**Background**

A warehouse operator keeps pallets on four-legged steel stands. People with hand trucks now move them through aisles shared with pedestrians. The operator wants a low-profile lifting AGV that drives under a stand, lifts it clear of the floor and carries it away.

**Goals**

- Carry 1000 kg. The load's centre may lie 1000 mm above the floor and 50 mm off the middle in any direction.
- Lift a stand so that its legs clear a level floor by at least 40 mm, within 3 s. Hold it up with the power off.
- Let the stand keep its heading while the vehicle turns beneath it. Turn a loaded stand, 1200 × 1000 mm, by a quarter within 3 s.
- Travel at 1.4 m/s empty and 1.2 m/s loaded, over ramps of 5 %. A safety stop must not tip the load.
- Work 7.5 hours on a charge.
- Read code labels on the floor and under the stand, both at the vehicle's centre.

**Constraints**

- Stands leave 265 mm of height under their rails, and 1000 × 1200 mm clear between their corner legs. The vehicle enters through the 1000 mm side and must be able to turn on the spot under a raised stand.
- Some stands rest only on two cross-beams, 40 mm wide and 900 mm apart over the outside.
- The 48 V charging dock has a head 90 mm wide, between 40 and 90 mm above the floor, with contacts at 64 mm. It looks for a reflector at 111 mm.
- Mass: at most 280 kg.
- Indoor concrete floors, sometimes wet. Spray from the wheels must not reach the electrics.
- Safety to ISO 3691-4.
- 400 vehicles a year.
- The maker runs a fabrication, machining and assembly works. Its suppliers cover castings, forgings, mouldings, gears, rubber, coatings, drives and electronics.

The designer's answer:

## What 265 mm of height leaves

The load face must pass under 265 mm, so I set it at 260 mm lowered and 320 mm raised. Of the 60 mm stroke, 5 mm closes the gap to the rails and 55 mm lifts the stand. The surplus over 40 mm covers sag and the foot of a ramp.

Lowered, the stack from the top is a 3 mm mat, a 15 mm load plate, a 32 mm slewing ring and a 20 mm lift frame. The frame's underside is then 190 mm above the floor. The ring and frame sink through the deck, whose top is at 226 mm, and the load plate stops 16 mm above it.

In plan, the vehicle is 1244 × 908 mm over its contact edges. With its rounded corners it sweeps a radius of 706 mm. The legs' inner corners lie at √(500² + 600²) = 781 mm.

For wheel loads I allow 250 kg for the vehicle, thus 1250 kg in all.

## Grip with and without a tonne

| Choice | Options | Verdict |
|---|---|---|
| Wheels | Sprung drive wheels between fixed casters | A stop down a 5 % ramp takes 1.06 kN. At a friction of 0.4 the springs must press with 2.65 kN, more than the empty vehicle weighs |
| | Six wheels fixed to the frame | A hollow in the floor unloads the drive wheels |
| | **Drive wheel and front caster on a rocker** | Grip grows with the load |
| Lift | Scissor, 400 mm arms, 110 mm high when lowered | Needs 11.1 × 385/110 = 39 kN of push |
| | One central jack | Blocks the cameras |
| | **Four cranks and links** | 450 N m, centre free |
| Turning | Central pivot | Blocks the upper camera |
| | **Slewing ring** | 290 mm bore, takes tilting loads |

The chassis hangs on two rocker pins 270 mm ahead of the drive axle and stands on casters 440 mm behind it. The pins take 440/710 = 62 % of a central load. The drive wheels take 170/440 of that, or 24 % of the whole. The foot of a 5 % ramp swings a rocker by about 1.8°, and buffers allow 2.5°.

In a stop, the load tips the chassis about the pins, which are 85 mm high. With the load 50 mm forward, and without counting the vehicle's own weight, that takes 9.81 × 220/915 = 2.4 m/s². The stop ramp is 0.5 m/s², which grip sets.

Down a 5 % ramp such a stop takes 1250 × (0.5 + 0.49) = 1.24 kN, of which rolling drag gives 0.18 kN and the drive wheels 1.06 kN. With the load 50 mm to the rear, the pins then carry 850 kg. The drive wheels get 145/415 of that, less 26 kg that braking lifts off them, and press with 2.65 kN. A friction of 1.06/2.65 = 0.4 holds them. A stop at 1.5 m/s² would need 0.7 to 0.8 there.

At rest on the level, with the load 50 mm off both lengthwise and sideways, a front caster carries up to about 300 kg and a rear one 320 kg. In travel a front one's wheels trail 25 mm behind its swivel axis, which brings it to 320 kg, and each m/s² of braking adds 54 kg. A stop down a 5 % ramp takes it to 320 + 54 × (0.5 + 0.49) = 373 kg; at 1.5 m/s² it would be about 430 kg. Climbing that ramp brings a rear one to about 360 kg, and a stop while reversing down it to nearly 400 kg. They are rated for 400 kg.

## Three motions, four servos

- **Wheels:** a 750 W servo and 20:1 hub gearbox give 2.39 × 20 × 0.94 = 45 N m each. A loaded 5 % ramp with 1.5 % rolling drag needs 1250 × 9.81 × 0.065 × 0.1/2 = 40 N m. At 3000 rpm the 200 mm wheel runs 1.57 m/s. The gearbox's own bearing carries the wheel and is rated for 7 kN.
- **Lift:** a tonne, the moving parts and friction come to 11.1 kN. The 160:1 gearbox is rated for 290 N m. Through 26 and 48 teeth it gives 290 × 48/26 × 0.95 = 509 N m, or 12.4 kN on the cranks' longest arm of about 41 mm.
- **Turntable:** a 400 W servo through 50:1 and 138/23 gives 1.27 × 300 × 0.87 = 330 N m at 60°/s. A loaded pallet needs about 250 N m to reach that speed in 1 s.

## A flat crank lift

The front crankshaft is driven. Two coupling rods turn the rear one. Their pins lead the lift pins by 85°, so the rods never reach a dead centre. The links lean up to 11° in mid-stroke, all the same way, and push the frame lengthwise with 11.1 × 16/83.5 = 2.1 kN. Four 25 mm posts in bronze bushes take this.

The gear's teeth push with 450 N m/72 mm = 6.3 kN. With a crank's load this puts about 9 kN on the bearing beside the gear, a 6208 rated 18 kN static. The raised cranks stand short of dead centre, so a motor brake holds the load. It must hold 10.4 kN × 41 mm/(160 × 48/26) = 1.4 N m.

## The load's way to the floor

Two 8 mm spines run lengthwise on a 6 mm floor plate. The hardest section is where they drop to 38 mm to pass under the battery, 190 mm ahead of the rear casters. With the payload 50 mm to the rear, each spine bends with 4.4 kN × 190 mm/2 = 420 N m. The spine alone then sees 420,000/1925 = 218 MPa, against 355 MPa for S355. Climbing a ramp with the load off to one side as well, a rear caster's wheels press with 3.5 kN, 215 mm behind that section. One spine alone would see 3500 × 215/1925 = 390 MPa and yield, so it needs the floor plate as its flange. If an 85 mm strip of that works along, about 190 MPa remain.

The load plate overhangs the ring by 230 mm to a beam's centre. Half a tonne there gives 4.9 kN × 230 mm/(498 × 15²/6) = 60 MPa in the solid width, with higher peaks beside the ring. With the load 50 mm toward that beam it is 67 MPa, and the hardest stop brings the peaks to about 160 MPa; the alloy yields at 240 MPa. In steel the unpocketed plate would weigh 75 kg; in aluminium it weighs 26 kg, and pockets take off more.

## Making 400 a year

Most pieces start on a laser, so a changed outline needs no new tool. Apart from jigs and fixtures, only the covers, tyres and mat have tools of their own.

| Pieces | Material | Process and what it asks |
|---|---|---|
| Floor plate, lift bed, pivot lugs, stays | S235 | Laser, some bent; welded. The bed's seats are faced 3 mm deep after welding, in one plane |
| Spines, pivot and cross ribs; torque tubes | S355 | Laser, half-lapped; sawn |
| Rockers | S235 | Laser; both bores finished in one set-up |
| Cranks, links, coupling rods | S355 | Laser, reamed |
| Crankshafts, pins, posts | 42CrMo4 | Turned, ground |
| Gear and pinions | 42CrMo4 | Hobbed, broached, teeth hardened |
| Lift frame, load plate | Aluminium 6061-T6 | Laser, milled |
| Wheel hubs; tyres | 6061-T6; TPU | Turned; moulded over, tread turned true |
| Skirts, arches, hoods, decks | Aluminium 5052 | Laser; all but the decks bent |
| Bulkheads, button wells | Steel DC01 | Laser, bent |
| Covers | ABS V0 | Vacuum-formed with 1° draft, routed |
| Mat | NBR | Die-cut |

Servos, gearboxes, slewing ring, casters, battery, drives, scanner, contact edges and safety controller are bought.

## People, spray and cables

A front scanner guards travel. From 1.4 m/s a stop takes 1.4²/(2 × 0.5) = 2.0 m, and 0.3 s of reaction 0.4 m more, so its field reaches at least 2.4 m, plus the scanner's own allowance. Only a contact edge guards the rear, so reversing is held to 0.07 m/s. From there a stop takes about 9 mm. The edge leads the cover by 30 mm at the end and 16 mm along the travel at the corners. Each end has a stop button, sunk so that the edge meets a wall first.

Nothing watches the sides, where a turning stand's corners swing at 0.78 × 1.05 = 0.8 m/s. Sensors must reach so far beyond the circle they sweep that turntable and wheels, either of which can swing the stand, stop before anyone enters it; where they fit has to be worked out.

Arches over the drive wheels, hoods over the front casters and splash walls at the rear ones keep spray off the electrics.

Looms follow a bar on each side. Free loops cross the rocker hinges and the lift stroke. Nothing electric sits on the turning plate, so there is no slip ring.

## Building and reaching it again

The chassis is welded, faced and coated. The crank linkage is built on the bench and lowered onto dowels. Then come the lift gearmotor, the rockers, the lift frame with its ring, the electrics, the ends, the covers and decks, and last the load plate and mat.

Once the decks and covers are off, a wheel comes off sideways behind a removable gate. With the rear deck and the strap off, the battery tilts out to the rear from under the raised plate, once that is turned a quarter. The deck halves slide off keyhole studs where no driver reaches.

## Check against the brief

- **1000 kg:** the drives suffice by calculation. The casters aren't shown to: even on a smooth floor, stops on a ramp take a front one to 373 kg and a rear one close to its 400 kg, and a bump under one adds to that. Stronger ones must be found, or the loads measured, before release. The shares of floor plate, lift bed and spines are uncertain, so the first chassis gets a proof load: to be tested.
- **Height under stands:** met on a flat floor, 260 mm against 265 mm. Only 5 mm are left for the build's tolerances and uneven floors; both are to be measured.
- **Leg clearance 40 mm:** met, 55 mm less about 5 mm of plate sag on two-beam stands.
- **Lift within 3 s:** met by calculation. The cranks turn 97° at up to 61°/s, which takes 1.6 s, or about 2 s with ramps.
- **Holding without power:** the brake's 1.4 N m is to be tested.
- **Heading, and quarter turn within 3 s:** met by calculation, 2.5 s with 1 s ramps.
- **Turning under a stand:** met, 706 mm against 781 mm. Entry leaves 46 mm each side.
- **Speed:** met, 1.57 m/s at rated motor speed against 1.4 m/s empty and 1.2 m/s loaded.
- **5 % ramps:** torque is met. The sills, 13 mm above the floor, keep about 4 mm at a crest, and the rear edge less at a foot: to be tested loaded.
- **Safety stop:** tipping is met, with 0.5 + 0.49 = 0.99 m/s² down a ramp against 2.4 m/s². A tyre friction of about 0.2 is needed on the level and 0.4 down a 5 % ramp, below the 0.5 that I assume for dry concrete. Ramps and wet floors are to be tested. If the tyres hold less than 0.4 there, the stop ramp must fall further, with a longer scanner field and slower reversing to match.
- **7.5 hours:** 48 × 50 × 0.8 × 0.9/230 = 7.5 h at a mean of 230 W, with a fifth of the battery lost to ageing and a tenth of the rest kept for the way to the dock: to be tested. 36 Ah would last as long only when new and run flat. The 50 Ah are 130 cells of 5 Ah, 21 mm across and 70 mm long, which take about 4.4 of the case's 8.1 litres and 9 of its 13 kg.
- **Labels:** both cameras look through the centre; reading is to be tested.
- **Dock:** met. The bay is 100 mm wide and open from 30 to 96 mm above the floor, with contacts at 64 mm and reflector at 111 mm.
- **280 kg:** estimated at 215 kg; to be weighed.
- **Spray:** to be tested.
- **ISO 3691-4:** not yet met while nothing watches a turning stand's corners, and then to be tested. Fingers get to the floor's wheel and caster openings only through the gap under the rim, at most 17 mm on a level floor. ISO 13857 asks for 120 mm behind such a gap. The lift's nearest moving part, the pinion guard, lies 433 − 259 = 174 mm in, and the cranks and lift gears lie deeper. Three hazards stay open. The tyres run only 433 − 415 = 18 mm in, behind a gap of 13 mm; flexible strips under the gates, not in the model yet, must close it. When the vehicle backs, the front casters' wheels trail to 583 − 503 = 80 mm behind the front rim's 17 mm gap, which needs such a strip too. The sinking load plate stops 16 mm above the deck, where ISO 13854 asks for 25 mm for fingers, so the sensors round a turning stand must stop the lift too.
- **400 a year:** the processes suit it; not costed.

The model that follows has no sensors for a turning stand's corners and no strips under the gates and front rim yet. They must be added before its release.

design.py (build123d, millimetres) builds the pieces and their assembly, and ends with product, the parts list, where each made piece names the folder of its shop programs. Its other words: bodies: what moves as one, the first standing still; joins: how the copies of a body hold; joints: a tree, each at 0 in the pose drawn; stops: copies that meet at the end of a range; loops: pins that close a linkage; couples: gears, screws, belts and cables; rolls: how it runs on the floor; order: each copy with the way it comes from, and how far; show: about six seconds of the product at work; along: threaded on before the wire is fixed; carries: the load of its use; yearly: how many are made in a year; spec: the ratings, loads, sizes and flows of such a product; drives: what moves each axis; tools: tool points with their payload; harnesses: wires and cables with their ends, holds and runs, cut to length. Part 1 of 4:

FILE: design.py
"""Low-profile lifting AGV for pallet stands: 1000 kg, differential drive, crank lift, turntable.

x runs across the rear wall, y forward, z up; the origin lies on the floor between the drive wheels. The lift is raised.
"""

import math
from functools import cache

from build123d import *


# ---------------------------------------------------------------- sizes

# Body
LENGTH, WIDTH, CORNER_R = 1180, 880, 130
COVER_LOW, COVER_TOP, SHOULDER_R = 30, 224, 14
COVER_T, COVER_FLANGE, FLANGE_HOLE, SEAM = 3, 50, 7, 1
DRAFT = 1  # the walls lean in, to leave the forming tool
DECK_T, DECK_INSET, DECK_GAP = 2, 16, 6
STUD_HEAD, STUD_NECK, STUD_THREAD, KEYHOLE = (11, 2.7), (7, 2.5), 7, 12  # across, high: DIN 923 M5
SLOT_XS, SLOT_Z, SLOT = (-278, -102, 102, 278), 72, (28, 7)
DISPLAY_AT, DISPLAY_WINDOW = (-192, 149), (70, 46)
PANEL_AT, PANEL, PANEL_R = (173, 168), (256, 54), 8
STOP_AT, RECESS = (270, PANEL_AT[1]), 17  # the panels are sunk, so that a contact edge meets a wall first
FRONT_PANEL_AT, FRONT_PANEL, RELEASE_X = (257, PANEL_AT[1]), (88, PANEL[1]), 232  # stop and brake release
BUTTON_XS = (80, 125, 170)  # power, start and reset, black on black
BAY_W, BAY_TOP, BAY_BACK = 100, 96, -524
REFLECTOR_Z, REFLECTOR_D, REFLECTOR_T = 111, 20, 2
GRILLE_AT, GRILLE_PITCH, GRILLE_COUNT, GRILLE_D = (310, 110), 8, (11, 7), 5
SCAN_Z, SCAN_SLOT = 147, (360, 32)
LAMP_XS, LAMP_Z, LAMP_WINDOW = (-215, 215), 110, (110, 16)

# Contact edges. The rear one leads the cover by 30 at the end, by 16 along y at the corners, and by 7 at the least in any direction.
# The robot backs and docks at 0.07 m/s, from which it stops a tonne in 9, reaction included.
EDGE_NOSE, EDGE_END = 622, 400
FRONT_EDGE, REAR_EDGE = (454, 165, 22, 40), (450, 170, 13, COVER_LOW - 0.5)  # half width, corner radius, underside, top; the front one clears a 5 % ramp
EDGE_LIP, EDGE_LIP_T, EDGE_SCREW_XS = 18, 3, (-250, -80, 80, 250)

# Chassis
FLOOR_Z, FLOOR_T, FLOOR_INSET = 20, 6, 10
BASE = FLOOR_Z + FLOOR_T
FLOOR_X, FLOOR_Y, FLOOR_R = WIDTH / 2 - FLOOR_INSET, LENGTH / 2 - FLOOR_INSET, CORNER_R - FLOOR_INSET
BED_T, BED_YS, BED_WING, BED_NOTCH = 12, (-230, 372), (187, 99), (135, 20)
BED_TOP = BASE + BED_T
PAD_STOCK, PAD_W, PAD_LAND = 3, 50, 6  # the seats of the guides, bearing blocks and gear stand are faced in one plane after welding; the stock takes up the weldment's bow
PAD_Z = BED_TOP - PAD_STOCK
RIB_T, RIB_Y, RIB_TOP, RIB_LOW, SLOT_PLAY = 8, 106, 96, 64, 0.3
TUBE, TUBE_WALL = (30, 50), 5  # EN 10219
SPINE_X, SPINE_YS = 102, (-505, 466)
TRAY_RIB_Y, TRAY_RIB_T = -280, 3
SILL_T, SILL_ZS, SILL_RAKE = 3, (13, 48), 18
WELL_X, WELL_HALF, GATE_T, GATE_SCREW = 314, 84, 2, (423, 95)
ARCH_T, ARCH_XS, ARCH_HALF, ARCH_TOP, ARCH_SCREW = 1.5, (356, 416), 108, 215, (386, 119)
SPLASH_T = 1
GROMMET_Z, GROMMET_D = 58, 24
STAY_T, STAY_W, STAY_REACH, STAY_SCREW = 3, 24, 30, 18
COVER_STAY_X, COVER_STAY_YS = 422, (-440, -142, 142, 440)
DECK_STAY_X, DECK_STAY_YS = 301.5, (-522, -88, 88, 522)
BAR, BAR_Z, BAR_Y, BAR_END = 10, 170, 484, 534
BAR_X = DECK_STAY_X - STAY_T / 2 - BAR / 2
BULK_T, BULK_W, BULK_FOOT_Y, BULK_TOP_Y = 2, 620, 557, 556
BULK_FOOT_XS, BULK_TOP_XS = (-292, -102, 102, 205), (-250, 0, 250)
WINDOW_D, WINDOW_HOLE, WINDOW_T, FLOOR_WINDOW = 112, 96, 2, 110

# Running gear
WHEEL_D, WHEEL_W, TRACK, RIM_D, RIM_KEY_D, RIM_KEY_W, TREAD_R = 200, 50, 780, 185, 188, 10, 4
AXLE_Z = WHEEL_D / 2
WEB_AT, WEB_T, WHEEL_PILOT, WHEEL_PCD, WHEEL_SCREWS = 33, 12, 32, 56, 8
WEB_HOLE, WEB_HOLE_PCD, WEB_HOLES = 25, 112, 6
# The chassis stands on the pivots and the rear casters. A tonne with its centre 1000 high tips it at 3.5 m/s2; 50 ahead of the middle at 2.9, and 100 ahead at 2.4.
# A safety stop ramps down at 0.5 m/s2, which the tyres hold down a 5 % ramp at a friction of 0.4; the wheels' peak torque and rolling drag give 2.3 at most.
# The drive wheels keep 24 % of a central load, and need 15 % to speed it up at 0.6 m/s2. The foot of a 5 % ramp swings a rocker by 1.8 degrees.
PIVOT_Y, PIVOT_Z, PIVOT_D, ROCK = 270, 85, 25, 2.5
ROCKER_X, ROCKER_T, ROCKER_LOW = 335, 15, 46.7
BOSS_X, BOSS_L, BOSS_D, BOSS_COLLAR_D = 323, 56, 40, 45
PIVOT_BUSH_D, PIVOT_BUSH_L, THRUST_D, THRUST_T = 28, 20, 35, 1.5  # ISO 3547, flanged
PIVOT_LUG_T, PIVOT_LUG_R, THRUST_GAP = 10, 28, 2
KEEPER_T, KEEPER_HOLES = 4, ((-27, -11), (-27, 11))
BUFFER_ARM, BUFFER_H = 125, 15
HUB_PILOT, HUB_PCD, HUB_SCREWS, HUB_NECK, HUB_FLANGE_T = 100, 122, 6, 15, 10
CASTER_X, CASTER_Y, CASTER_H, CASTER_WHEEL_D, CASTER_TRAIL = 250, 440, 105, 75, 25
CASTER_TOP, CASTER_TOP_T, CASTER_HOLES, CASTER_OPENING = (85, 105), 5, (60, 80), 156
HOOD_T, HOOD_TOP, HOOD_FOOT, HOOD_SCREW, HOOD_REACH, HOOD_NOTCH = 1.5, 139, 18, 10, 82, (30, 68)  # the notch passes the deck stay
HOOD_HALF = CASTER_OPENING / 2 + 2
POCKET_T, POCKET_HALF, POCKET_L, CASTER_PLATE_T, CASTER_TAB = 8, 86, 108, 12, 50

# Servo motors: flange, pilot, bolt circle, screw, shaft, shaft length, key, body length
SERVO_80 = (80, 70, 90, 6, 19, 35, 6, 140)
SERVO_60 = (60, 50, 70, 5, 14, 30, 5, 130)
SERVO_EAR_T, SERVO_SOCKETS, SERVO_OUTLET, SERVO_HUMP = 8, (60, 108), 60, 10

# Lift
TOP, STROKE = 320, 60
MAT_T, PLATE_T, PLATE, PLATE_R, PLATE_HOLE = 3, 15, (750, 950), 170, 260
PLATE_RIM, PLATE_RIB, PLATE_POCKET, PLATE_POCKET_R = 15, 30, 9, 20  # pockets under the overhang
POCKET_X, POCKET_Y = PLATE[0] / 2 - PLATE_RIM, PLATE[1] / 2 - PLATE_RIM
PLATE_POCKETS = (  # in one quarter: at the end, the corner and the side
    ((PLATE_RIB / 2, POCKET_Y), (150, POCKET_Y), (100, 350), (50, 350)),
    ((180, POCKET_Y), (POCKET_X, POCKET_Y), (POCKET_X, 225), (260, 180), (185, 325)),
    ((POCKET_X, 190), (250, 130), (255, PLATE_RIB / 2), (POCKET_X, PLATE_RIB / 2)),
)
RING_H, RING_STEP, RING_BORE, RACE_D = 32, 5, 290, 352
INNER_PCD, OUTER_PCD, INNER_SCREWS, OUTER_SCREWS, RING_DOWEL_TURN = 320, 380, 8, 12, 105
FRAME, FRAME_R, FRAME_T, FRAME_HOLE, FRAME_EAR, FRAME_EAR_R = (380, 432), 18, 20, 230, 42, 30
NOSE_XS, NOSE_REACH, FLANK_R = (22, 70), 44, 6  # takes the skirt round the lift gear
CHEEK_X, CHEEK_Y = 210, 70  # and round the slewing ring
PLATE_Z = TOP - MAT_T - PLATE_T
RING_Z = PLATE_Z - RING_H
FRAME_Z = RING_Z - FRAME_T
GUARD_D, GUARD_T, GUARD_TURN = 344, 1.5, 67.5
SKIRT_T, SKIRT_DROP, SKIRT_GAP = 1.5, 24, 4
SKIRT_SCREW_X, SKIRT_SCREW_Y, SKIRT_TIE_XS = 140, 20, (60, 160)

# Lift linkage
SHAFT_Z, THROW, LEVER, LEVER_LEAD, LINK = 110, 40, 60, 85, 85
LUG_Y, LUG_DROP, LUG_T, LUG_HALF, LUG_SCREW, SHAFT_OFFSET = 180, 24, 20, 25, 17, 24
LUG_SEAT, LUG_SEAT_W = 2, 25  # a rebate in the frame lines each lug up
SHAFT_YS = (LUG_Y + SHAFT_OFFSET, -LUG_Y + SHAFT_OFFSET)
SHAFT_D, JOURNAL_D, CRANK_BORE, SPACER_BORE, SHOULDER_X, GEAR_COLLAR_D = 48, 40, 38, 38.2, 67, 52
GEAR_FIT, BEARING_FIT, CRANK_FIT = SHAFT_D + 0.03, JOURNAL_D + 0.01, CRANK_BORE + 0.03  # n6, k5, n6
BEARING_D, BEARING_W = 80, 18  # 6208: 18 kN static, against 9 kN beside the gear with a tonne and 15 kN at the peak
HOUSING_FIT, BEARING_FLOAT = BEARING_D + 0.02, 0.3  # H7
BLOCK_X, BLOCK_T, BLOCK_R, BLOCK_FOOT, BLOCK_SCREW, BLOCK_DOWEL = 65, 25, 48, 20, 59, 28
CRANK_X, CRANK_T, CRANK_HUB_R, EYE_R = 115, 24, 32, 17
SHAFT_END, END_THREAD, END_WASHER_D, END_WASHER_T = CRANK_X + CRANK_T - 0.4, 24, 48, 4  # the washer clamps crank, spacer and bearing to the shoulder
CRANK_SPLAY = 180 - LEVER_LEAD / 2  # each pin's angle from the keyway
PIN_D, PIN_GRIP, PIN_COLLAR, PIN_JOURNAL, LINK_T, BUSH_D = 16, 19.5, 6, 16, 15, 18
PIN_TIGHT, PIN_FREE = PIN_D + 0.035, PIN_D - 0.04  # s6, e7
CLIP_GROOVE, CLIP_T = 12, 1.3  # DIN 6799
CRANK_KEY, CRANK_KEY_DEPTH, KEY_RISE = (10, 8, 22), 5, 3.3  # DIN 6885 B, two in each crank: 120 MPa with a tonne
GEAR_KEY, GEAR_KEY_DEPTH, GEAR_KEY_RISE = (14, 9, 70), 5.5, 3.8  # DIN 6885 A: 100 MPa
CRANK_KEY_X, GEAR_KEY_X = SHAFT_END - CRANK_KEY[2] / 2, 28
GUIDE_X, GUIDE_Y, POST_D, POST_SEAT = 150, 62, 25, 4
UNDERRUN, OVERRUN, HORN_YS = 1, 2, (232, 255)  # the hard stops lie so far beyond the stroke; the upper one is 4.7 short of dead centre
GUIDE_BORE, GUIDE_BUSH_L, GUIDE_COLLAR, GUIDE_FOOT_T, GUIDE_PCD = 32, 60, 4, 10, 56
GUIDE_PAD_D = 71
GUIDE_TOP = FRAME_Z - STROKE - UNDERRUN - GUIDE_COLLAR
VANE_X, VANE_Y, VANE_DROP, VANE_HOLES = -188.5, -100, 100, ((16, -7), (16, 7))
SWITCH_X, SWITCH_SLOT, SWITCH_HOLES = -206.5, (20.5, 12.5), ((-42, 0), (-58, 0))
SWITCH_ZS = [FRAME_Z - VANE_DROP - drop - 3 for drop in (STROKE, 0)]  # the vane's edge trips a switch 3 before its centre
HOME_TURN, HOME_D, HOME_GAP, INDEX, INDEX_DEPTH = -90, 8, 1, (30, 18), 6
HOME_REACH, SWITCH_L = FRAME_T + RING_STEP - HOME_GAP, 35

# Gears
MODULE, BACKLASH = 3, 0.15
GEAR_TEETH, PINION_TEETH, RING_TEETH, TURN_TEETH = 48, 26, 138, 23
GEAR_X, GEAR_HUB, GEAR_W, GEAR_HUB_D = -10, 40, 32, 72
PINION_X, PINION_HUB, PINION_W, PINION_HUB_D, PINION_BORE, PINION_KEY = 6, 22, 36, 56, 32, 10
PINION_KEYWAY = PINION_KEY + 0.07  # DIN 6885, D10: it slides on, and the lift's weight keeps the key on one flank
LIFT_DRIVE_Y = SHAFT_YS[0] + MODULE * (GEAR_TEETH + PINION_TEETH) / 2
STAND_X, STAND_T, STAND_FOOT_T, STAND_HALF, STAND_TAB = -6, 15, 11.5, 52, 50
STAND_HOLES = [(x, y) for x in (-30, 45) for y in (-41, 41)]
STAND_DOWELS = ((-30, 0), (45, 0))
LIFT_PILOT, LIFT_PCD, LIFT_BOX_R, LIFT_BOX_L = 90, 108, 60, 134
TURN_BEARING, TURN_DISTANCE = -27, MODULE * (RING_TEETH + TURN_TEETH) / 2
TURN_PILOT, TURN_PCD, TURN_BORE, TURN_SEAT, TURN_HUB, TURN_W, TURN_HUB_D = 60, 70, 20, 8, 16, 21, 38
TURN_KEY, TURN_KEY_RISE = 6, 2.8  # DIN 6885, JS9 on a key of h9: close on both flanks, as the torque reverses
TURN_DROP, TURN_NECK = 112, 68
WHEEL_RATIO, LIFT_RATIO, TURN_RATIO = 20, 160, 50

# Electrics
BATTERY, BATTERY_Y, TRAY_T, TRAY_PLAY = (300, 200, 135), -365, 2, 0.4
BATTERY_Z = RIB_LOW + TRAY_T
STRAP_Y, STRAP_SCREW, STRAP_W = -335, 168, 40
FOAM, FOAM_SQUEEZED = (120, 16, 6), 4
STRAP_Z = BATTERY_Z + BATTERY[2] + FOAM_SQUEEZED
BRIDGE_TOP, BRIDGE_T, BRIDGE_LEG, BRIDGE_SCREWS = 130, 2, 61, (36, 148)
CAMERA_HOLES, CAMERA_FLANGE_T, LIGHT_POST = ((0, -24), (0, 24)), 3, 35
BOARD_T, BOARD_POST, PANEL_POST = 1.6, 12, 10
LIGHT_BOARD, LIGHT_HOLE = (64, 64), 30
LAMP_BOARD, LAMP_HOLES = (134, 24), ((-61, 0), (61, 0))
POWER_BOARD, POWER_BOARD_AT = (100, 140), (364, -225)
FUSES = {"left": (8, 12), "right": (31, 12), "converter": (-12, 32)}
VEHICLE_BOARD, VEHICLE_BOARD_AT = (90, 150), (-237, -279)
BOARD_HOLE_INSET = 5
DISPLAY_HOLES = (84, 52)
DRIVE, DRIVE_AT = (112, 104, 42), (249, 207)
RESISTOR, RESISTOR_AT = (100, 36, 24), (252, 320)
COMPUTER, COMPUTER_AT = (104, 150, 45), (-360, -277)
SAFETY, SAFETY_AT = (170, 56, 45), (0, 422)
CONVERTER, CONVERTER_AT = (44, 80, 30), (368, -440)
EAR_T, EAR_L = 3, 12
CONTACTOR_XS, CONTACTOR_Y, CONTACTOR_H, CONTACTOR_EAR, STUD_X, BUS_T = (334, 394), -332, 52, 26, 9, 2
SCANNER_Y, SCANNER_LOW, SCANNER_HOLES, SCANNER_FOOT_XS = 503, 80, (56, 30), (-130, 0, 130)
SOUNDER_X, SOUNDER_HOLES, SOUNDER_BRACKET_W, SOUNDER_FOOT_XS = -407, ((-52, 0), (52, 0)), 120, (12, 48)
CHARGE_Z, CHARGE_BODY, CHARGE_HOLES, CHARGE_PLATE_T = 64, (60, 36), ((-39, 0), (39, 0)), 5
BRACKET_T, BRACKET_SCREW = 3, 18
FLOOR_TIES = ((-175, 0), (-228, -62), (-228, -142))

# Cut edges that a hand meets are broken by so much in the programs
DEBURR = 0.4

# Screws
PITCH = {3: 0.5, 4: 0.7, 5: 0.8, 6: 1, 8: 1.25, 10: 1.5}
CLEAR = {3: 3.4, 4: 4.5, 5: 5.5, 6: 6.6, 8: 9, 10: 11}
CAP_HEAD = {3: (5.5, 2.5), 4: (7, 3), 5: (8.5, 4), 6: (10, 5), 8: (13, 6), 10: (16, 8)}  # across, key
BUTTON_HEAD = {4: (7.6, 2.2, 2.5), 5: (9.5, 2.75, 3), 6: (10.5, 3.3, 4)}  # across, high, key
LOCK_NUT = {4: (7, 3.2, 5), 5: (8, 4.7, 6.2), 8: (13, 6.8, 9.2)}  # across, hexagon, high
COUNTERBORE = {6: (11, 7), 8: (15, 9)}
CLINCH = {5: (8.7, 2, 6.4), 6: (11, 4, 8.7)}  # across, high, shank
DOWEL_D, DOWEL_L = 8, 16
DOWEL_DEPTH, DOWEL_SLOT = DOWEL_L / 2 + 1, 11  # a slot is as wide as its dowel, and so long
COVER_WASHER = (6.4, 12, 1.6)  # ISO 7089

UP = (Align.CENTER, Align.CENTER, Align.MIN)
DOWN = (Align.CENTER, Align.CENTER, Align.MAX)


# ---------------------------------------------------------------- geometry that follows from the sizes

def polar(radius, angle):
    return radius * math.cos(math.radians(angle)), radius * math.sin(math.radians(angle))


def circle_of(diameter, count, start=0):
    return [polar(diameter / 2, start + 360 * k / count) for k in range(count)]


def corners(width, height):
    return [(i * width / 2, j * height / 2) for i in (-1, 1) for j in (-1, 1)]


def board_holes(size):
    return [(i * (size[0] / 2 - BOARD_HOLE_INSET), j * (size[1] / 2 - BOARD_HOLE_INSET)) for i in (-1, 1) for j in (-1, 0, 1)]


def ear_holes(size):
    return corners(size[0] - 16, size[1] + EAR_L)


def crank_angle(drop):
    """Angle of the lift pins about their shafts, from +y toward +z, with the frame so far below the top."""
    rise = FRAME_Z - LUG_DROP - drop - SHAFT_Z
    reach = math.hypot(SHAFT_OFFSET, rise)
    return math.degrees(math.atan2(rise, -SHAFT_OFFSET) + math.acos((THROW**2 + reach**2 - LINK**2) / (2 * THROW * reach)))


CRANK_ANGLE = crank_angle(0)
HORN_TOP = SHAFT_Z + polar(LEVER, crank_angle(-OVERRUN) - LEVER_LEAD)[1] - EYE_R
LUG_INNER, LUG_OUTER = BOSS_X - THRUST_GAP - PIVOT_LUG_T, BOSS_X + BOSS_L + THRUST_GAP
TURN_AT = polar(TURN_DISTANCE, TURN_BEARING)
RING_TIP_R = MODULE * (RING_TEETH / 2 + 1)
HOME_AT = polar(OUTER_PCD / 2, HOME_TURN)
RING_DOWELS, PLATE_DOWELS = (circle_of(pcd, 2, RING_DOWEL_TURN) for pcd in (INNER_PCD, OUTER_PCD))  # in the slot, in the round hole
LUG_X = CRANK_X + CRANK_T + 2 * PIN_COLLAR + PIN_JOURNAL
LUG_HOLES = [(x, y + k * LUG_SCREW) for x, y in corners(2 * LUG_X + LUG_T, 2 * LUG_Y) for k in (-1, 1)]
LUG_SEATS = [(x, *sorted((y, math.copysign(FRAME[1] / 2, y)))) for x, y in corners(2 * LUG_X + LUG_SEAT_W, 2 * (LUG_Y - LUG_HALF - 1))]  # x, from y, to y
GUIDES = corners(2 * GUIDE_X, 2 * GUIDE_Y)
GUIDE_HOLES = [(x + u, y + v) for x, y in GUIDES for u, v in circle_of(GUIDE_PCD, 4, 45)]
BLOCKS = [(s * (BLOCK_X + BLOCK_T / 2), y) for y in SHAFT_YS for s in (-1, 1)]
BLOCK_HOLES = [(x, y + k * BLOCK_SCREW) for x, y in BLOCKS for k in (-1, 1)]
BED_DOWELS = [(x, y + k * BLOCK_DOWEL) for x, y in BLOCKS for k in (-1, 1)] + [(x, LIFT_DRIVE_Y + y) for x, y in STAND_DOWELS]
STAND_SCREWS = [(x, LIFT_DRIVE_Y + y) for x, y in STAND_HOLES]
BED_PADS = [(s * (SPINE_X - PAD_LAND - PAD_W / 2), y - BLOCK_SCREW, y + BLOCK_SCREW) for y in SHAFT_YS for s in (-1, 1)]  # x, from y, to y
BED_PADS += [(x, LIFT_DRIVE_Y - STAND_HALF, LIFT_DRIVE_Y + STAND_HALF) for x in (-25, 7.5, 40)]
TURN_HOLES = [(TURN_AT[0] + x, TURN_AT[1] + y) for x, y in circle_of(TURN_PCD, 4, 45)]
BUFFERS = [(s * (ROCKER_X + ROCKER_T / 2), PIVOT_Y + k * BUFFER_ARM) for s in (-1, 1) for k in (-1, 1)]
DRIVES = [(s * DRIVE_AT[0], DRIVE_AT[1]) for s in (-1, 1)]
RESISTORS = [(s * RESISTOR_AT[0], RESISTOR_AT[1]) for s in (-1, 1)]
RESISTOR_HOLES = [(x + u, y + v) for x, y in RESISTORS for u, v in ear_holes(RESISTOR)]
UNIT_HOLES = [(x + u, y + v) for size, (x, y) in [*((DRIVE, at) for at in DRIVES), (COMPUTER, COMPUTER_AT), (SAFETY, SAFETY_AT), (CONVERTER, CONVERTER_AT)]
              for u, v in ear_holes(size)]
UNIT_HOLES += [(x, CONTACTOR_Y + k * CONTACTOR_EAR) for x in CONTACTOR_XS for k in (-1, 1)]
BOARD_POSTS = [(x + u, y + v) for size, (x, y) in ((POWER_BOARD, POWER_BOARD_AT), (VEHICLE_BOARD, VEHICLE_BOARD_AT)) for u, v in board_holes(size)]
BULK_FEET = [(s * x, -s * BULK_FOOT_Y) for s in (1, -1) for x in BULK_FOOT_XS]
GATE_FEET = corners(2 * GATE_SCREW[0], 2 * GATE_SCREW[1])
ARCH_FEET = corners(2 * ARCH_SCREW[0], 2 * ARCH_SCREW[1])
HOOD_HOLES = [(-HOOD_HALF - HOOD_SCREW, -55), (-HOOD_HALF - HOOD_SCREW, 55), (10, HOOD_HALF + HOOD_SCREW)]
HOOD_FEET = [(s * (CASTER_X + x), CASTER_Y + y) for s in (-1, 1) for x, y in HOOD_HOLES]
EDGE_HOLES = [(x, EDGE_LIP / 2 - FLOOR_Y) for x in EDGE_SCREW_XS] + [(s * (FLOOR_X - EDGE_LIP / 2), FLOOR_R - FLOOR_Y) for s in (-1, 1)]
EDGE_SCREWS = [(s * x, s * y) for s in (-1, 1) for x, y in EDGE_HOLES]
STRAP_FEET = [(s * STRAP_SCREW, STRAP_Y) for s in (-1, 1)]
BRACKET_FEET = [(x, SCANNER_Y - BRACKET_SCREW) for x in SCANNER_FOOT_XS]
BRACKET_FEET += [(SOUNDER_X + BRACKET_SCREW, GRILLE_AT[0] + x) for x in SOUNDER_FOOT_XS]
BRACKET_FEET += [(SWITCH_X + x, VANE_Y + y) for x, y in SWITCH_HOLES]
COVER_STAYS = [(s, y) for s in (-1, 1) for y in COVER_STAY_YS]
DECK_STAYS = [(s, y) for s in (-1, 1) for y in DECK_STAY_YS]
COVER_STAY_HOLES = [(s * (COVER_STAY_X - STAY_SCREW), y) for s, y in COVER_STAYS]
DECK_STAY_HOLES = [(s * (DECK_STAY_X + STAY_SCREW), y) for s, y in DECK_STAYS]
DECK_STUDS = [(x, y) for x, y in DECK_STAY_HOLES if abs(y) < PLATE[1] / 2]  # no driver reaches under the load plate
DECK_SCREWS = [p for p in DECK_STAY_HOLES if p not in DECK_STUDS]
FLANGE_HOLES = COVER_STAY_HOLES + [(x, s * BULK_TOP_Y) for s in (-1, 1) for x in BULK_TOP_XS]

LEAN = math.tan(math.radians(DRAFT))
WAIST = (COVER_LOW + COVER_TOP) / 2  # length and width hold at this height
WALL = Plane(Pos(0, COVER_T - LENGTH / 2 - WAIST * LEAN, 0) * Rot(90 - DRAFT, 0, 0))  # inner face of the rear wall, z outward


# ---------------------------------------------------------------- features

def disc(diameter, z0, z1, at=((0, 0),), mode=Mode.ADD):
    with Locations(*[(x, y, z0) for x, y in at]):
        Cylinder(diameter / 2, z1 - z0, align=UP, mode=mode)


def bore(diameter, z0, z1, at=((0, 0),)):
    disc(diameter, z0, z1, at, Mode.SUBTRACT)


def block(width, depth, z0, z1, at=((0, 0),), mode=Mode.ADD):
    with Locations(*[(x, y, z0) for x, y in at]):
        Box(width, depth, z1 - z0, align=UP, mode=mode)


def pad(width, depth, radius, z0, z1, at=((0, 0),), mode=Mode.ADD):
    with BuildSketch(Plane.XY.offset(z0)) as outline:
        with Locations(*at):
            RectangleRounded(width, depth, radius)
    extrude(outline.sketch, amount=z1 - z0, mode=mode)


def tracks(width, z0, z1, runs):
    """What a cutter of that width takes away along y, for each (x, from y, to y)."""
    with BuildSketch(Plane.XY.offset(z0)) as paths:
        for x, y0, y1 in runs:
            with Locations((x, (y0 + y1) / 2)):
                SlotCenterToCenter(y1 - y0, width, rotation=90)
    extrude(paths.sketch, amount=z1 - z0, mode=Mode.SUBTRACT)


def hexagon(across, z0, z1, mode=Mode.ADD):
    with BuildSketch(Plane.XY.offset(z0)) as outline:
        RegularPolygon(across / 2, 6, major_radius=False)
    extrude(outline.sketch, amount=z1 - z0, mode=mode)


def outline(*points):
    """A polygon of (x, y) or, with a rounded corner, (x, y, radius)."""
    flat = [p[:2] for p in points]
    turning = sum(a[0] * b[1] - a[1] * b[0] for a, b in zip(flat, flat[1:] + flat[:1]))
    with BuildSketch() as shape:
        Polygon(*(flat if turning > 0 else flat[::-1]), align=None)
        for x, y, radius in (p for p in points if len(p) == 3):
            fillet(shape.vertices().sort_by_distance((x, y, 0))[0], radius)
    return shape.sketch


def turned(*points):
    """A solid of revolution about z, through (radius, z)."""
    with BuildPart() as part:
        revolve(Plane.XZ * outline(*points), Axis.Z)
    return part.part


def folded(points, thickness, width, plane, radii=None):
    """Sheet of that width, centred on the plane and bent along a middle line; the inside radius is one thickness unless given."""
    line = [Vector(*p) for p in points]
    ways = [(b - a).normalized() for a, b in zip(line, line[1:])]
    normals = [Vector(-w.Y, w.X) for w in ways]
    radii = radii or [thickness] * (len(line) - 2)
    sides = []
    for side in (1, -1):
        half = side * thickness / 2
        edge = [tuple(line[0] + normals[0] * half)[:2]]
        for k, radius in enumerate(radii):
            corner = line[k + 1] + (normals[k] + normals[k + 1]) * (half / (1 + normals[k].dot(normals[k + 1])))
            inside = ways[k].cross(ways[k + 1]).Z * side > 0
            edge.append((corner.X, corner.Y, radius if inside else radius + thickness))
        sides.append(edge + [tuple(line[-1] + normals[-1] * half)[:2]])
    extrude(plane.offset(-width / 2) * outline(*sides[0], *sides[1][::-1]), amount=width, dir=plane.z_dir)


def sink(tool, mouths, way):
    """Cuts a tool, drawn from z = 0 upward, into the part at each mouth."""
    with Locations(*[Plane(origin=m, z_dir=way).location for m in mouths]):
        add(tool, mode=Mode.SUBTRACT)


def drilled(diameter, depth, mouths, way):
    sink(turned((0, 0), (diameter / 2, 0), (diameter / 2, depth), (0, depth + 0.3 * diameter)), mouths, way)


def tapped(size, depth, mouths, way):
    """A blind thread, drilled three pitches deeper."""
    core, end = (size - PITCH[size]) / 2, depth + 3 * PITCH[size]
    sink(turned((0, 0), (size / 2, 0), (size / 2, depth), (core, depth), (core, end), (0, end + 0.6 * core)), mouths, way)


def lead_in(diameter, mouths, way, size=0.5):
    sink(turned((0, 0), (diameter / 2 + size, 0), (diameter / 2 - size, 2 * size), (0, 2 * size)), mouths, way)


def seat(diameter, thickness, at=((0, 0),)):
    """A reamed or bored hole through a plate that lies on z = 0, with a lead-in on each face."""
    bore(diameter, 0, thickness, at)
    lead_in(diameter, [(x, y, thickness) for x, y in at], (0, 0, -1))
    lead_in(diameter, [(x, y, 0) for x, y in at], (0, 0, 1))


def dowel_seats(places, thickness, slot_z):
    """A reamed hole places the slewing ring; a slot that points at the hole clocks it, and takes up the scatter of the dowels' distance."""
    slot_at, hole_at = places
    bore(DOWEL_D, 0, thickness, [hole_at])
    with BuildSketch(Plane.XY.offset(slot_z)) as slot:
        with Locations(slot_at):
            SlotOverall(DOWEL_SLOT, DOWEL_D, rotation=RING_DOWEL_TURN)
    extrude(slot.sketch, amount=DOWEL_DEPTH, mode=Mode.SUBTRACT)


def keyway(bore_d, width, rise, length):
    reach = bore_d / 2 + rise
    block(reach, width, 0, length, [(reach / 2, 0)], Mode.SUBTRACT)


def teeth(count):
    """Outline of a 20 degree involute spur gear, with a tooth on +x."""
    pitch_r = MODULE * count / 2
    base_r, root_r, tip_r = pitch_r * math.cos(math.radians(20)), pitch_r - 1.25 * MODULE, pitch_r + MODULE

    def involute(radius):
        angle = math.acos(min(base_r / radius, 1))
        return math.tan(angle) - angle

    def flank(radius, tooth, side):
        half = (math.pi * MODULE / 2 - BACKLASH) / (2 * pitch_r) + involute(pitch_r) - involute(radius)
        return polar(radius, 360 * tooth / count + side * math.degrees(half))

    edges = []
    for k in range(count):
        for side in (-1, 1):
            if base_r > root_r:
                edges.append(Edge.make_line(flank(root_r, k, side), flank(base_r, k, side)))
            for low, high in ((max(base_r, root_r), pitch_r), (pitch_r, tip_r)) if count < 60 else ((root_r, tip_r),):
                edges.append(Edge.make_three_point_arc(flank(low, k, side), flank((low + high) / 2, k, side), flank(high, k, side)))
        edges.append(Edge.make_three_point_arc(flank(tip_r, k, -1), flank(tip_r, k, 0), flank(tip_r, k, 1)))
        edges.append(Edge.make_three_point_arc(flank(root_r, k, 1), flank(root_r, k + 0.5, 0), flank(root_r, k + 1, -1)))
    return Face(Wire(edges))


def sleeve(bore_d, outside, z0, z1, edge=0.5):
    """A ring with all four edges chamfered."""
    a, b = bore_d / 2, outside / 2
    return turned((a, z0 + edge), (a + edge, z0), (b - edge, z0), (b, z0 + edge), (b, z1 - edge), (b - edge, z1), (a + edge, z1), (a, z1 - edge))


# ---------------------------------------------------------------- chassis

def make_floor_plate():
    r = CASTER_OPENING / 2
    with BuildPart() as part:
        with BuildSketch():
            RectangleRounded(2 * FLOOR_X, 2 * FLOOR_Y, FLOOR_R)
            with Locations((-FLOOR_X, 0), (FLOOR_X, 0)):
                RectangleRounded(2 * (FLOOR_X - WELL_X), 2 * WELL_HALF, 10, mode=Mode.SUBTRACT)  # a wheel comes off sideways
            for side in (-1, 1):
                with Locations((side * CASTER_X, -CASTER_Y)):
                    Circle(r, mode=Mode.SUBTRACT)
                with Locations((side * CASTER_X, CASTER_Y)):  # follows the hood's walls, so that what runs down them drops out
                    add(outline((-side * r, -r, 15), (side * r, -r, 15), (side * r, r, r), (-side * r, r, 15)), mode=Mode.SUBTRACT)
            Circle(FLOOR_WINDOW / 2, mode=Mode.SUBTRACT)  # for the lower camera; the lift bed is welded round its rim
            with Locations((0, (TRAY_RIB_Y - CASTER_Y) / 2)):
                RectangleRounded(2 * SPINE_X - 30, 124, 20, mode=Mode.SUBTRACT)  # closed by the battery tray
            with Locations(*BLOCK_HOLES, *STAND_SCREWS, *GUIDE_HOLES, *BED_DOWELS):
                Circle(6, mode=Mode.SUBTRACT)  # run-out for the tools that drill the bed after welding
        extrude(amount=FLOOR_T)
        bore(6, 0, FLOOR_T, BUFFERS + BULK_FEET + STRAP_FEET)
        bore(5, 0, FLOOR_T, BRACKET_FEET + GATE_FEET + ARCH_FEET + HOOD_FEET)
        bore(4, 0, FLOOR_T, UNIT_HOLES + RESISTOR_HOLES + EDGE_SCREWS)
        bore(3, 0, FLOOR_T, BOARD_POSTS)
    return part.part


def make_lift_bed():
    x, (rear, front), (wing_x, wing_y) = SPINE_X - SLOT_PLAY, BED_YS, BED_WING
    root, side = BED_NOTCH  # takes the camera harness down, clear of the wheel motor's swing
    notch = [(wing_x, -side, 8), (root, -side, 12), (root, side, 12), (wing_x, side, 8)]
    half = [(x, rear, 5), (x, -wing_y), (wing_x, -wing_y, 20), *notch, (wing_x, wing_y, 20), (x, wing_y), (x, front, 5)]
    with BuildPart() as part:
        with BuildSketch():
            add(outline(*half, *[(-p[0], *p[1:]) for p in half[::-1]]))
            Circle(WINDOW_HOLE / 2, mode=Mode.SUBTRACT)
            with Locations((0, SHAFT_YS[0] - 12), (0, SHAFT_YS[1] + 8)):
                RectangleRounded(130, 110, 10, mode=Mode.SUBTRACT)
        extrude(amount=BED_T)
        bore(10, 0, BED_T, BLOCK_HOLES + STAND_SCREWS)
        bore(DOWEL_D, 0, BED_T, BED_DOWELS)
        bore(GUIDE_PAD_D, PAD_Z - BASE, BED_T, GUIDES)
        tracks(PAD_W, PAD_Z - BASE, BED_T, BED_PADS)
        bore(6, 0, BED_T, GUIDE_HOLES)
        bore(4, 0, BED_T, corners(*BRIDGE_SCREWS))
    return part.part


def make_spine():
    """A lengthwise rib, drawn in y and z. It bridges the bed's wing and is half-lapped with the ribs across.

    Its horn is the lift's upper stop: the coupling rod lands on it, with 8 kN at the drive's peak.
    """
    (rear, front), wing, saddle = SPINE_YS, BED_WING[1] + SLOT_PLAY, SHAFT_Z - SHAFT_D / 2 - 3
    with BuildPart() as part:
        with BuildSketch():
            add(outline((rear, BASE), (-wing, BASE), (-wing, BED_TOP), (wing, BED_TOP), (wing, BASE), (front, BASE), (front, BASE + 20, 5),
                        (HORN_YS[1], BASE + 20, 20), (HORN_YS[1], HORN_TOP), (HORN_YS[0], HORN_TOP), (HORN_YS[0], saddle, 20), (150, saddle, 10), (138, RIB_TOP, 10),
                        (-110, RIB_TOP, 10), (-122, saddle, 10), (-215, saddle, 20), (-250, RIB_LOW, 20), (rear, RIB_LOW, 5)))
            with Locations((RIB_Y, RIB_TOP)):
                Rectangle(RIB_T + SLOT_PLAY, RIB_TOP - BASE, mode=Mode.SUBTRACT)
            with Locations((-CASTER_Y, RIB_LOW)):
                Rectangle(RIB_T + SLOT_PLAY, RIB_LOW - BASE, mode=Mode.SUBTRACT)
            with Locations((0, GROMMET_Z)):
                Circle(GROMMET_D / 2, mode=Mode.SUBTRACT)
        extrude(amount=RIB_T)
    return part.part


def make_pivot_rib():
    """Spans from one pivot cheek to the other, behind the front cranks."""
    half = [(LUG_INNER, BASE), (LUG_INNER, BASE + TUBE[1]), (190, BASE + TUBE[1], 50), (130, RIB_TOP, 50)]
    with BuildPart() as part:
        with BuildSketch():
            add(outline(*half, *[(-p[0], *p[1:]) for p in half[::-1]]))
            with Locations((0, BASE)):
                Rectangle(2 * SPINE_X, 2 * BED_T, mode=Mode.SUBTRACT)
            with Locations((-SPINE_X - RIB_T / 2, BASE), (SPINE_X + RIB_T / 2, BASE)):
                Rectangle(RIB_T + SLOT_PLAY, RIB_TOP - BASE + 2 * SLOT_PLAY, mode=Mode.SUBTRACT)
        extrude(amount=RIB_T)
    return part.part


def make_torque_tube():
    """Lies against the pivot rib, and leads the cheek's overhang into the spine."""
    with BuildPart() as part:
        with BuildSketch(Plane.YZ):
            RectangleRounded(*TUBE, 2 * TUBE_WALL)
            RectangleRounded(TUBE[0] - 2 * TUBE_WALL, TUBE[1] - 2 * TUBE_WALL, TUBE_WALL, mode=Mode.SUBTRACT)
        extrude(amount=(LUG_INNER - SPINE_X - RIB_T) / 2, both=True)
    return part.part


def make_cross_rib():
    with BuildPart() as part:
        with BuildSketch():
            Rectangle(2 * (CASTER_X - POCKET_HALF) - POCKET_T, RIB_LOW - BASE, align=(Align.CENTER, Align.MIN))
            with Locations((-SPINE_X - RIB_T / 2, 0), (SPINE_X + RIB_T / 2, 0)):
                Rectangle(RIB_T + SLOT_PLAY, RIB_LOW - BASE + 2 * SLOT_PLAY, mode=Mode.SUBTRACT)
        extrude(amount=RIB_T)
    return part.part


def make_tray_rib():
    """Closes the floor's window under the battery. It stands between the spines, which are bent most here and have no slot for it."""
    with BuildPart() as part:
        block(2 * SPINE_X - SLOT_PLAY, RIB_LOW - BASE, 0, TRAY_RIB_T, [(0, (BASE + RIB_LOW) / 2)])
    return part.part


def make_sill():
    """Drawn in y and z. Its raked ends let a wheel pass sideways, also while the rocker hangs on its buffer."""
    end, (low, top) = (EDGE_END - WELL_HALF) / 2 - SEAM, SILL_ZS
    half = [(end, low, 2), (end, BASE + 2, 2), (end - SILL_RAKE, top, 2)]
    with BuildPart() as part:
        extrude(outline(*half, *[(-y, z, r) for y, z, r in half[::-1]]), amount=SILL_T)
    return part.part


def make_wheel_gate():
    """Closes the sill beside a wheel."""
    (x, y), top, leg = GATE_SCREW, BASE + GATE_T / 2, FLOOR_X + SILL_T - GATE_T / 2
    with BuildPart() as part:
        folded([(x - 5.5, top), (leg, top), (leg, SILL_ZS[0])], GATE_T, 2 * WELL_HALF, Plane.XZ)
        pad(11, 2 * y + 14, 2, BASE, BASE + GATE_T, [(x, 0)])
        bore(CLEAR[5], BASE, BASE + GATE_T, [(x, -y), (x, y)])
    return part.part


def make_wheel_arch():
    """Keeps what a tyre throws off the electrics."""
    (inner, outer), (x, y), low = ARCH_XS, ARCH_SCREW, BASE + ARCH_T / 2
    half = [(y + 8, low), (ARCH_HALF, low), (ARCH_HALF, ARCH_TOP - 60), (ARCH_HALF - 60, ARCH_TOP)]
    with BuildPart() as part:
        folded(half + [(-v, z) for v, z in half[::-1]], ARCH_T, outer - inner, Plane.YZ.offset((inner + outer) / 2))
        bore(CLEAR[5], BASE, BASE + ARCH_T, [(x, -y), (x, y)])
    return part.part


def make_pivot_cheek():
    """The inner side of a rocker's fork, which takes nearly all of its load."""
    foot, root, r = BASE - PIVOT_Z, RIB_Y - RIB_T / 2 - PIVOT_Y, PIVOT_LUG_R
    with BuildPart() as part:
        extrude(outline((root, foot), (r, foot), (r, r, 24), (-r, r, 30), (root, foot + TUBE[1] + 4, 4)), amount=PIVOT_LUG_T)
        seat(PIVOT_D, PIVOT_LUG_T)
    return part.part


def make_pivot_lug():
    foot, r = BASE - PIVOT_Z, PIVOT_LUG_R
    with BuildPart() as part:
        extrude(outline((-40, foot), (r, foot), (r, r, 24), (-40, r, 12)), amount=PIVOT_LUG_T)
        seat(PIVOT_D, PIVOT_LUG_T)
        bore(6, 0, PIVOT_LUG_T, KEEPER_HOLES)
    return part.part


def make_fork_web():
    """Passes under the rocker, ties the lug to the cheek and sets the gap between them. Drawn in x and z."""
    inner, top, notch = LUG_INNER + PIVOT_LUG_T, PIVOT_Z - BOSS_COLLAR_D / 2 - 3, ROCKER_LOW - 3
    near, far = ROCKER_X - 4, ROCKER_X + ROCKER_T + 6
    with BuildPart() as part:
        extrude(outline((inner, BASE), (LUG_OUTER, BASE), (LUG_OUTER, top), (far, top), (far, notch, 3), (near, notch, 3), (near, top), (inner, top)), amount=RIB_T)
    return part.part


def make_caster_pocket():
    top = CASTER_H - BASE + POCKET_T / 2
    with BuildPart() as part:
        folded([(-POCKET_HALF, 0), (-POCKET_HALF, top), (POCKET_HALF, top), (POCKET_HALF, 0)], POCKET_T, POCKET_L, Plane.XZ, [1.5 * POCKET_T] * 2)
        bore(CLEAR[8], top - POCKET_T, top + POCKET_T, corners(*CASTER_HOLES))
    return part.part


def make_splash_wall():
    """Closes a caster pocket toward the electrics."""
    reach, high = (CASTER_OPENING - POCKET_L) / 2 + 2, CASTER_H - BASE - 1.5 * POCKET_T
    half = [(POCKET_HALF, 0), (POCKET_HALF, 8), (45, reach)]
    with BuildPart() as part:
        folded(half + [(-x, y) for x, y in half[::-1]], SPLASH_T, high, Plane.XY.offset(high / 2))
    return part.part


def caster_hood():
    """Shuts the right front caster off from the electrics, with room for its swing. The rocker closes the side toward +x."""
    wall, top, low = HOOD_HALF, HOOD_TOP - HOOD_T / 2, BASE + HOOD_T / 2
    flat, (notch_x, notch_y) = wall - 2 * HOOD_T, HOOD_NOTCH
    roof = outline((-flat, -flat), (HOOD_REACH, -flat), (HOOD_REACH, notch_y, 3), (notch_x, notch_y, 3), (notch_x, flat), (-flat, flat))
    extrude(Plane.XY.offset(HOOD_TOP - HOOD_T) * roof, amount=HOOD_T)
    folded([(0, top), (-wall, top), (-wall, low), (-wall - HOOD_FOOT, low)], HOOD_T, 2 * flat, Plane.XZ)
    folded([(0, top), (wall, top), (wall, low), (wall + HOOD_FOOT, low)], HOOD_T, notch_x + flat, Plane.YZ.offset((notch_x - flat) / 2))
    folded([(0, top), (-wall, top), (-wall, BASE)], HOOD_T, HOOD_REACH + flat, Plane.YZ.offset((HOOD_REACH - flat) / 2))
    bore(CLEAR[5], BASE, BASE + HOOD_T, HOOD_HOLES)


def make_right_caster_hood():
    with BuildPart() as part:
        caster_hood()
    return part.part


def make_left_caster_hood():
    with BuildPart() as part:
        caster_hood()
        mirror(about=Plane.YZ, mode=Mode.REPLACE)
    return part.part


def stay(height, toe):
    """An upright with a foot, and toward +x a flange for a clinch nut."""
    folded([(toe, STAY_T / 2), (0, STAY_T / 2), (0, height - STAY_T / 2), (STAY_REACH, height - STAY_T / 2)], STAY_T, STAY_W, Plane.XZ)
    bore(CLINCH[5][2], height - STAY_T, height, [(STAY_SCREW, 0)])


def make_cover_stay():
    with BuildPart() as part:
        stay(COVER_TOP - COVER_T - BASE, 18)
    return part.part


def make_deck_stay():
    with BuildPart() as part:
        stay(COVER_TOP - BASE, -18)
        drilled(CLEAR[4], STAY_T, [(-STAY_T / 2, 0, BAR_Z - BASE)], (1, 0, 0))
    return part.part


def make_battery_tray():
    half = BATTERY[1] / 2 + TRAY_PLAY + TRAY_T / 2
    with BuildPart() as part:
        folded([(-half, 22), (-half, TRAY_T / 2), (half, TRAY_T / 2), (half, 22)], TRAY_T, BATTERY[0] - 20, Plane.YZ)
    return part.part


def make_battery_strap():
    leg, top, toe, foot = BATTERY[0] / 2 + FOAM_SQUEEZED + TRAY_T / 2, STRAP_Z - BASE + TRAY_T / 2, STRAP_SCREW + 10, TRAY_T / 2
    with BuildPart() as part:
        folded([(-toe, foot), (-leg, foot), (-leg, top), (leg, top), (leg, foot), (toe, foot)], TRAY_T, STRAP_W, Plane.XZ)
        bore(CLEAR[6], 0, TRAY_T, [(x, 0) for x, _ in STRAP_FEET])
    return part.part


def make_charge_hood():
    half, top = (BAY_W + BULK_T) / 2, BAY_TOP - BASE + BULK_T / 2
    with BuildPart() as part:
        folded([(-half, 0), (-half, top), (half, top), (half, 0)], BULK_T, FLOOR_Y + 4 + BAY_BACK, Plane.XZ)
    return part.part


def make_charge_plate():
    with BuildPart() as part:
        half, top, foot = BAY_W / 2 + 6, BAY_TOP + 6 - CHARGE_Z, BASE - CHARGE_Z
        extrude(outline((-half, foot), (half, foot), (half, top, 4), (-half, top, 4)), amount=CHARGE_PLATE_T)
        pad(CHARGE_BODY[0] + 1, CHARGE_BODY[1] + 1, 3, 0, CHARGE_PLATE_T, mode=Mode.SUBTRACT)
        bore(4, 0, CHARGE_PLATE_T, CHARGE_HOLES)
    return part.part


def make_side_bar():
    """The looms are tied along these bars."""
    with BuildPart() as part:
        Box(BAR, 2 * BAR_END, BAR)
        drilled(4, BAR, [(-BAR / 2, y, 0) for y in DECK_STAY_YS], (1, 0, 0))
        drilled(CLEAR[4], BAR, [(-BAR / 2, y, 0) for y in (-BAR_Y, BAR_Y)], (1, 0, 0))
    return part.part


def make_cross_bar():
    half = BAR_X - BAR / 2
    with BuildPart() as part:
        Box(2 * half, BAR, BAR)
        for side in (-1, 1):
            tapped(4, 12, [(side * half, 0, 0)], (-side, 0, 0))
    return part.part


# ---------------------------------------------------------------- running gear

def make_rocker():
    """Drawn in y and z. It shares the chassis' weight between a drive wheel and a front caster."""
    nose, top = CASTER_Y + 56, CASTER_H + CASTER_PLATE_T + 14
    with BuildPart() as part:
        with BuildSketch():
            add(outline((0, ROCKER_LOW), (PIVOT_Y + BUFFER_ARM + 25, ROCKER_LOW, 30), (nose, CASTER_H - 12, 6), (nose, top, 6), (CASTER_Y - 60, top, 30),
                        (CASTER_Y - 110, 120, 60), (0, 120)))
            with Locations((0, AXLE_Z)):
                Circle(HUB_PCD / 2 + 12)
            with Locations((CASTER_Y, CASTER_H + CASTER_PLATE_T / 2)):
                Rectangle(CASTER_TAB + SLOT_PLAY, CASTER_PLATE_T + 1, mode=Mode.SUBTRACT)
        extrude(amount=ROCKER_T)
        seat(HUB_PILOT, ROCKER_T, [(0, AXLE_Z)])
        seat(BOSS_D, ROCKER_T, [(PIVOT_Y, PIVOT_Z)])
        bore(8, 0, ROCKER_T, [(y, AXLE_Z + z) for y, z in circle_of(HUB_PCD, HUB_SCREWS, 30)])
    return part.part


def make_caster_plate():
    root, half, tab = ROCKER_X - CASTER_X, POCKET_L / 2, CASTER_TAB / 2
    with BuildPart() as part:
        extrude(outline((-45, -half, 14), (root, -half), (root, -tab), (root + 10, -tab), (root + 10, tab), (root, tab), (root, half), (-45, half, 14)), amount=CASTER_PLATE_T)
        bore(CLEAR[8], 0, CASTER_PLATE_T, corners(*CASTER_HOLES))
    return part.part


PIVOT_SPAN, BOSS_FIT = LUG_OUTER + PIVOT_LUG_T - LUG_INNER, BOSS_D - 0.05

def make_pivot_boss():
    """Welded through the rocker; its two bushes stand far enough apart to take the wheel's and the caster's overhang."""
    r, fit, collar, step = PIVOT_BUSH_D / 2, BOSS_FIT / 2, BOSS_COLLAR_D / 2, ROCKER_X - BOSS_X
    with BuildPart() as part:
        add(turned((r, 0.5), (r + 0.5, 0), (collar - 0.5, 0), (collar, 0.5), (collar, step), (fit, step), (fit, BOSS_L - 1), (fit - 1, BOSS_L), (r + 0.5, BOSS_L), (r, BOSS_L - 0.5)))
    return part.part


def make_pivot_pin():
    r, groove, end = PIVOT_D / 2 - 0.025, PIVOT_SPAN + KEEPER_T + 0.2, PIVOT_SPAN + KEEPER_T + 6
    with BuildPart() as part:
        add(turned((0, -1), (r - 1, -1), (r, 0), (r, PIVOT_SPAN), (9, PIVOT_SPAN), (9, groove), (r, groove), (r, end - 1), (r - 1, end), (0, end)))
    return part.part


def make_keeper():
    with BuildPart() as part:
        extrude(outline((-9.2, -21, 2), (-37, -21, 4), (-37, 21, 4), (-9.2, 21, 2)), amount=KEEPER_T)
        bore(CLEAR[6], 0, KEEPER_T, KEEPER_HOLES)
    return part.part


# A raised ring keys the tread to the rim.
RIM = [(d / 2, (WHEEL_W + w) / 2) for d, w in ((RIM_D, -WHEEL_W), (RIM_D, -RIM_KEY_W), (RIM_KEY_D, -RIM_KEY_W), (RIM_KEY_D, RIM_KEY_W), (RIM_D, RIM_KEY_W), (RIM_D, WHEEL_W))]


def make_wheel_hub():
    """A cup that is open toward the gearbox at z = 0."""
    rim, pilot, face = RIM_D / 2, WHEEL_PILOT / 2, WEB_AT + WEB_T
    with BuildPart() as part:
        add(turned((rim - 8, 0), *RIM, (rim - 8, WHEEL_W), (rim - 10, face), (pilot, face), (pilot, WEB_AT + 0.5), (pilot + 0.5, WEB_AT), (rim - 8, WEB_AT, 3)))
        bore(CLEAR[8], WEB_AT, face, circle_of(WHEEL_PCD, WHEEL_SCREWS))
        bore(WEB_HOLE, WEB_AT, face, circle_of(WEB_HOLE_PCD, WEB_HOLES))
    return part.part


def make_tyre():
    with BuildPart() as part:
        add(turned(*RIM, (WHEEL_D / 2, WHEEL_W, TREAD_R), (WHEEL_D / 2, 0, TREAD_R)))
    return part.part


# ---------------------------------------------------------------- lift

def crankshaft(*middle):
    """Along z, with that outline (radius, z) between the bearings' shoulders."""
    body, journal, tight, seat_end = SHAFT_D / 2, BEARING_FIT / 2, CRANK_FIT / 2, SHOULDER_X + BEARING_W
    half = [(body - 0.5, SHOULDER_X), (journal, SHOULDER_X), (journal, seat_end - 2), (tight, seat_end - 0.5), (tight, SHAFT_END - 1), (tight - 1, SHAFT_END), (0, SHAFT_END)]
    add(turned(*[(r, -z) for r, z in half[::-1]], *middle, *half))
    for side in (-1, 1):
        with BuildSketch(Plane.YZ.offset(side * (CRANK_BORE / 2 - CRANK_KEY_DEPTH))) as slots:
            with Locations((0, -CRANK_KEY_X - 5), (0, CRANK_KEY_X + 5)):
                SlotCenterToCenter(CRANK_KEY[2] + 10, CRANK_KEY[0], rotation=90)
        extrude(slots.sketch, amount=side * CRANK_KEY[1], mode=Mode.SUBTRACT)
        tapped(10, END_THREAD, [(0, 0, side * SHAFT_END)], (0, 0, -side))


def make_front_crankshaft():
    """The gear is pressed against a collar."""
    collar, tight = GEAR_COLLAR_D / 2, GEAR_FIT / 2
    with BuildPart() as part:
        crankshaft((collar, 2.5 - SHOULDER_X), (collar, GEAR_X), (tight, GEAR_X), (tight, SHOULDER_X - 0.5))
        with BuildSketch(Plane.YZ.offset(SHAFT_D / 2 - GEAR_KEY_DEPTH)):
            with Locations((0, GEAR_KEY_X)):
                SlotOverall(GEAR_KEY[2], GEAR_KEY[0], rotation=90)
        extrude(amount=GEAR_KEY[1], mode=Mode.SUBTRACT)
    return part.part


def make_rear_crankshaft():
    with BuildPart() as part:
        crankshaft((SHAFT_D / 2, 0.5 - SHOULDER_X), (SHAFT_D / 2, SHOULDER_X - 0.5))
    return part.part


BLOCK_SEAT, BLOCK_LIP_D = SHOULDER_X + BEARING_W + BEARING_FLOAT - BLOCK_X, 72


def make_bearing_block():
    """The bearing slides in from z = 0; the shaft floats between the lips of its two blocks."""
    sole, toe = PAD_Z - SHAFT_Z, BLOCK_SCREW + 11
    with BuildPart() as part:
        with BuildSketch():
            add(outline((-toe, sole), (toe, sole), (toe, sole + BLOCK_FOOT, 2), (BLOCK_R, sole + BLOCK_FOOT, 2), (BLOCK_R, 0), (-BLOCK_R, 0),
                        (-BLOCK_R, sole + BLOCK_FOOT, 2), (-toe, sole + BLOCK_FOOT, 2)))
            Circle(BLOCK_R)
        extrude(amount=BLOCK_T)
        bore(BLOCK_LIP_D, 0, BLOCK_T)
        bore(HOUSING_FIT, 0, BLOCK_SEAT)
        lead_in(HOUSING_FIT, [(0, 0, 0)], (0, 0, 1))
        drilled(CLEAR[10], BLOCK_FOOT, [(k * BLOCK_SCREW, sole, BLOCK_T / 2) for k in (-1, 1)], (0, 1, 0))
        drilled(DOWEL_D, DOWEL_L / 2 + 1.5, [(k * BLOCK_DOWEL, sole, BLOCK_T / 2) for k in (-1, 1)], (0, 1, 0))
    return part.part


def make_shaft_spacer():
    with BuildPart() as part:
        add(sleeve(SPACER_BORE, SHAFT_D, 0, CRANK_X - SHOULDER_X - BEARING_W))
    return part.part


def make_crank():
    """A bell crank: the short arm lifts, the long arm takes the coupling rod."""
    pins = [polar(THROW, -CRANK_SPLAY), polar(LEVER, CRANK_SPLAY)]
    with BuildPart() as part:
        with BuildSketch() as shape:
            Circle(CRANK_HUB_R)
            for length, angle in ((THROW, -CRANK_SPLAY), (LEVER, CRANK_SPLAY)):
                (x, y), flare = polar(length, angle), math.degrees(math.acos((CRANK_HUB_R - EYE_R) / length))
                eye = [polar(EYE_R, angle + k * flare) for k in (1, -1)]
                add(outline(*[polar(CRANK_HUB_R, angle + k * flare) for k in (-1, 1)], *[(x + u, y + v) for u, v in eye]))
                with Locations((x, y)):
                    Circle(EYE_R)
            fillet(shape.vertices().sort_by_distance((-CRANK_HUB_R - 8, 0, 0))[0], 4)
        extrude(amount=CRANK_T)
        seat(CRANK_BORE, CRANK_T)
        seat(PIN_D, CRANK_T, pins)
        block(CRANK_BORE + 2 * KEY_RISE, CRANK_KEY[0], 0, CRANK_T, mode=Mode.SUBTRACT)
    return part.part


def make_end_washer():
    with BuildPart() as part:
        disc(END_WASHER_D, 0, END_WASHER_T)
        bore(CLEAR[10], 0, END_WASHER_T)
    return part.part
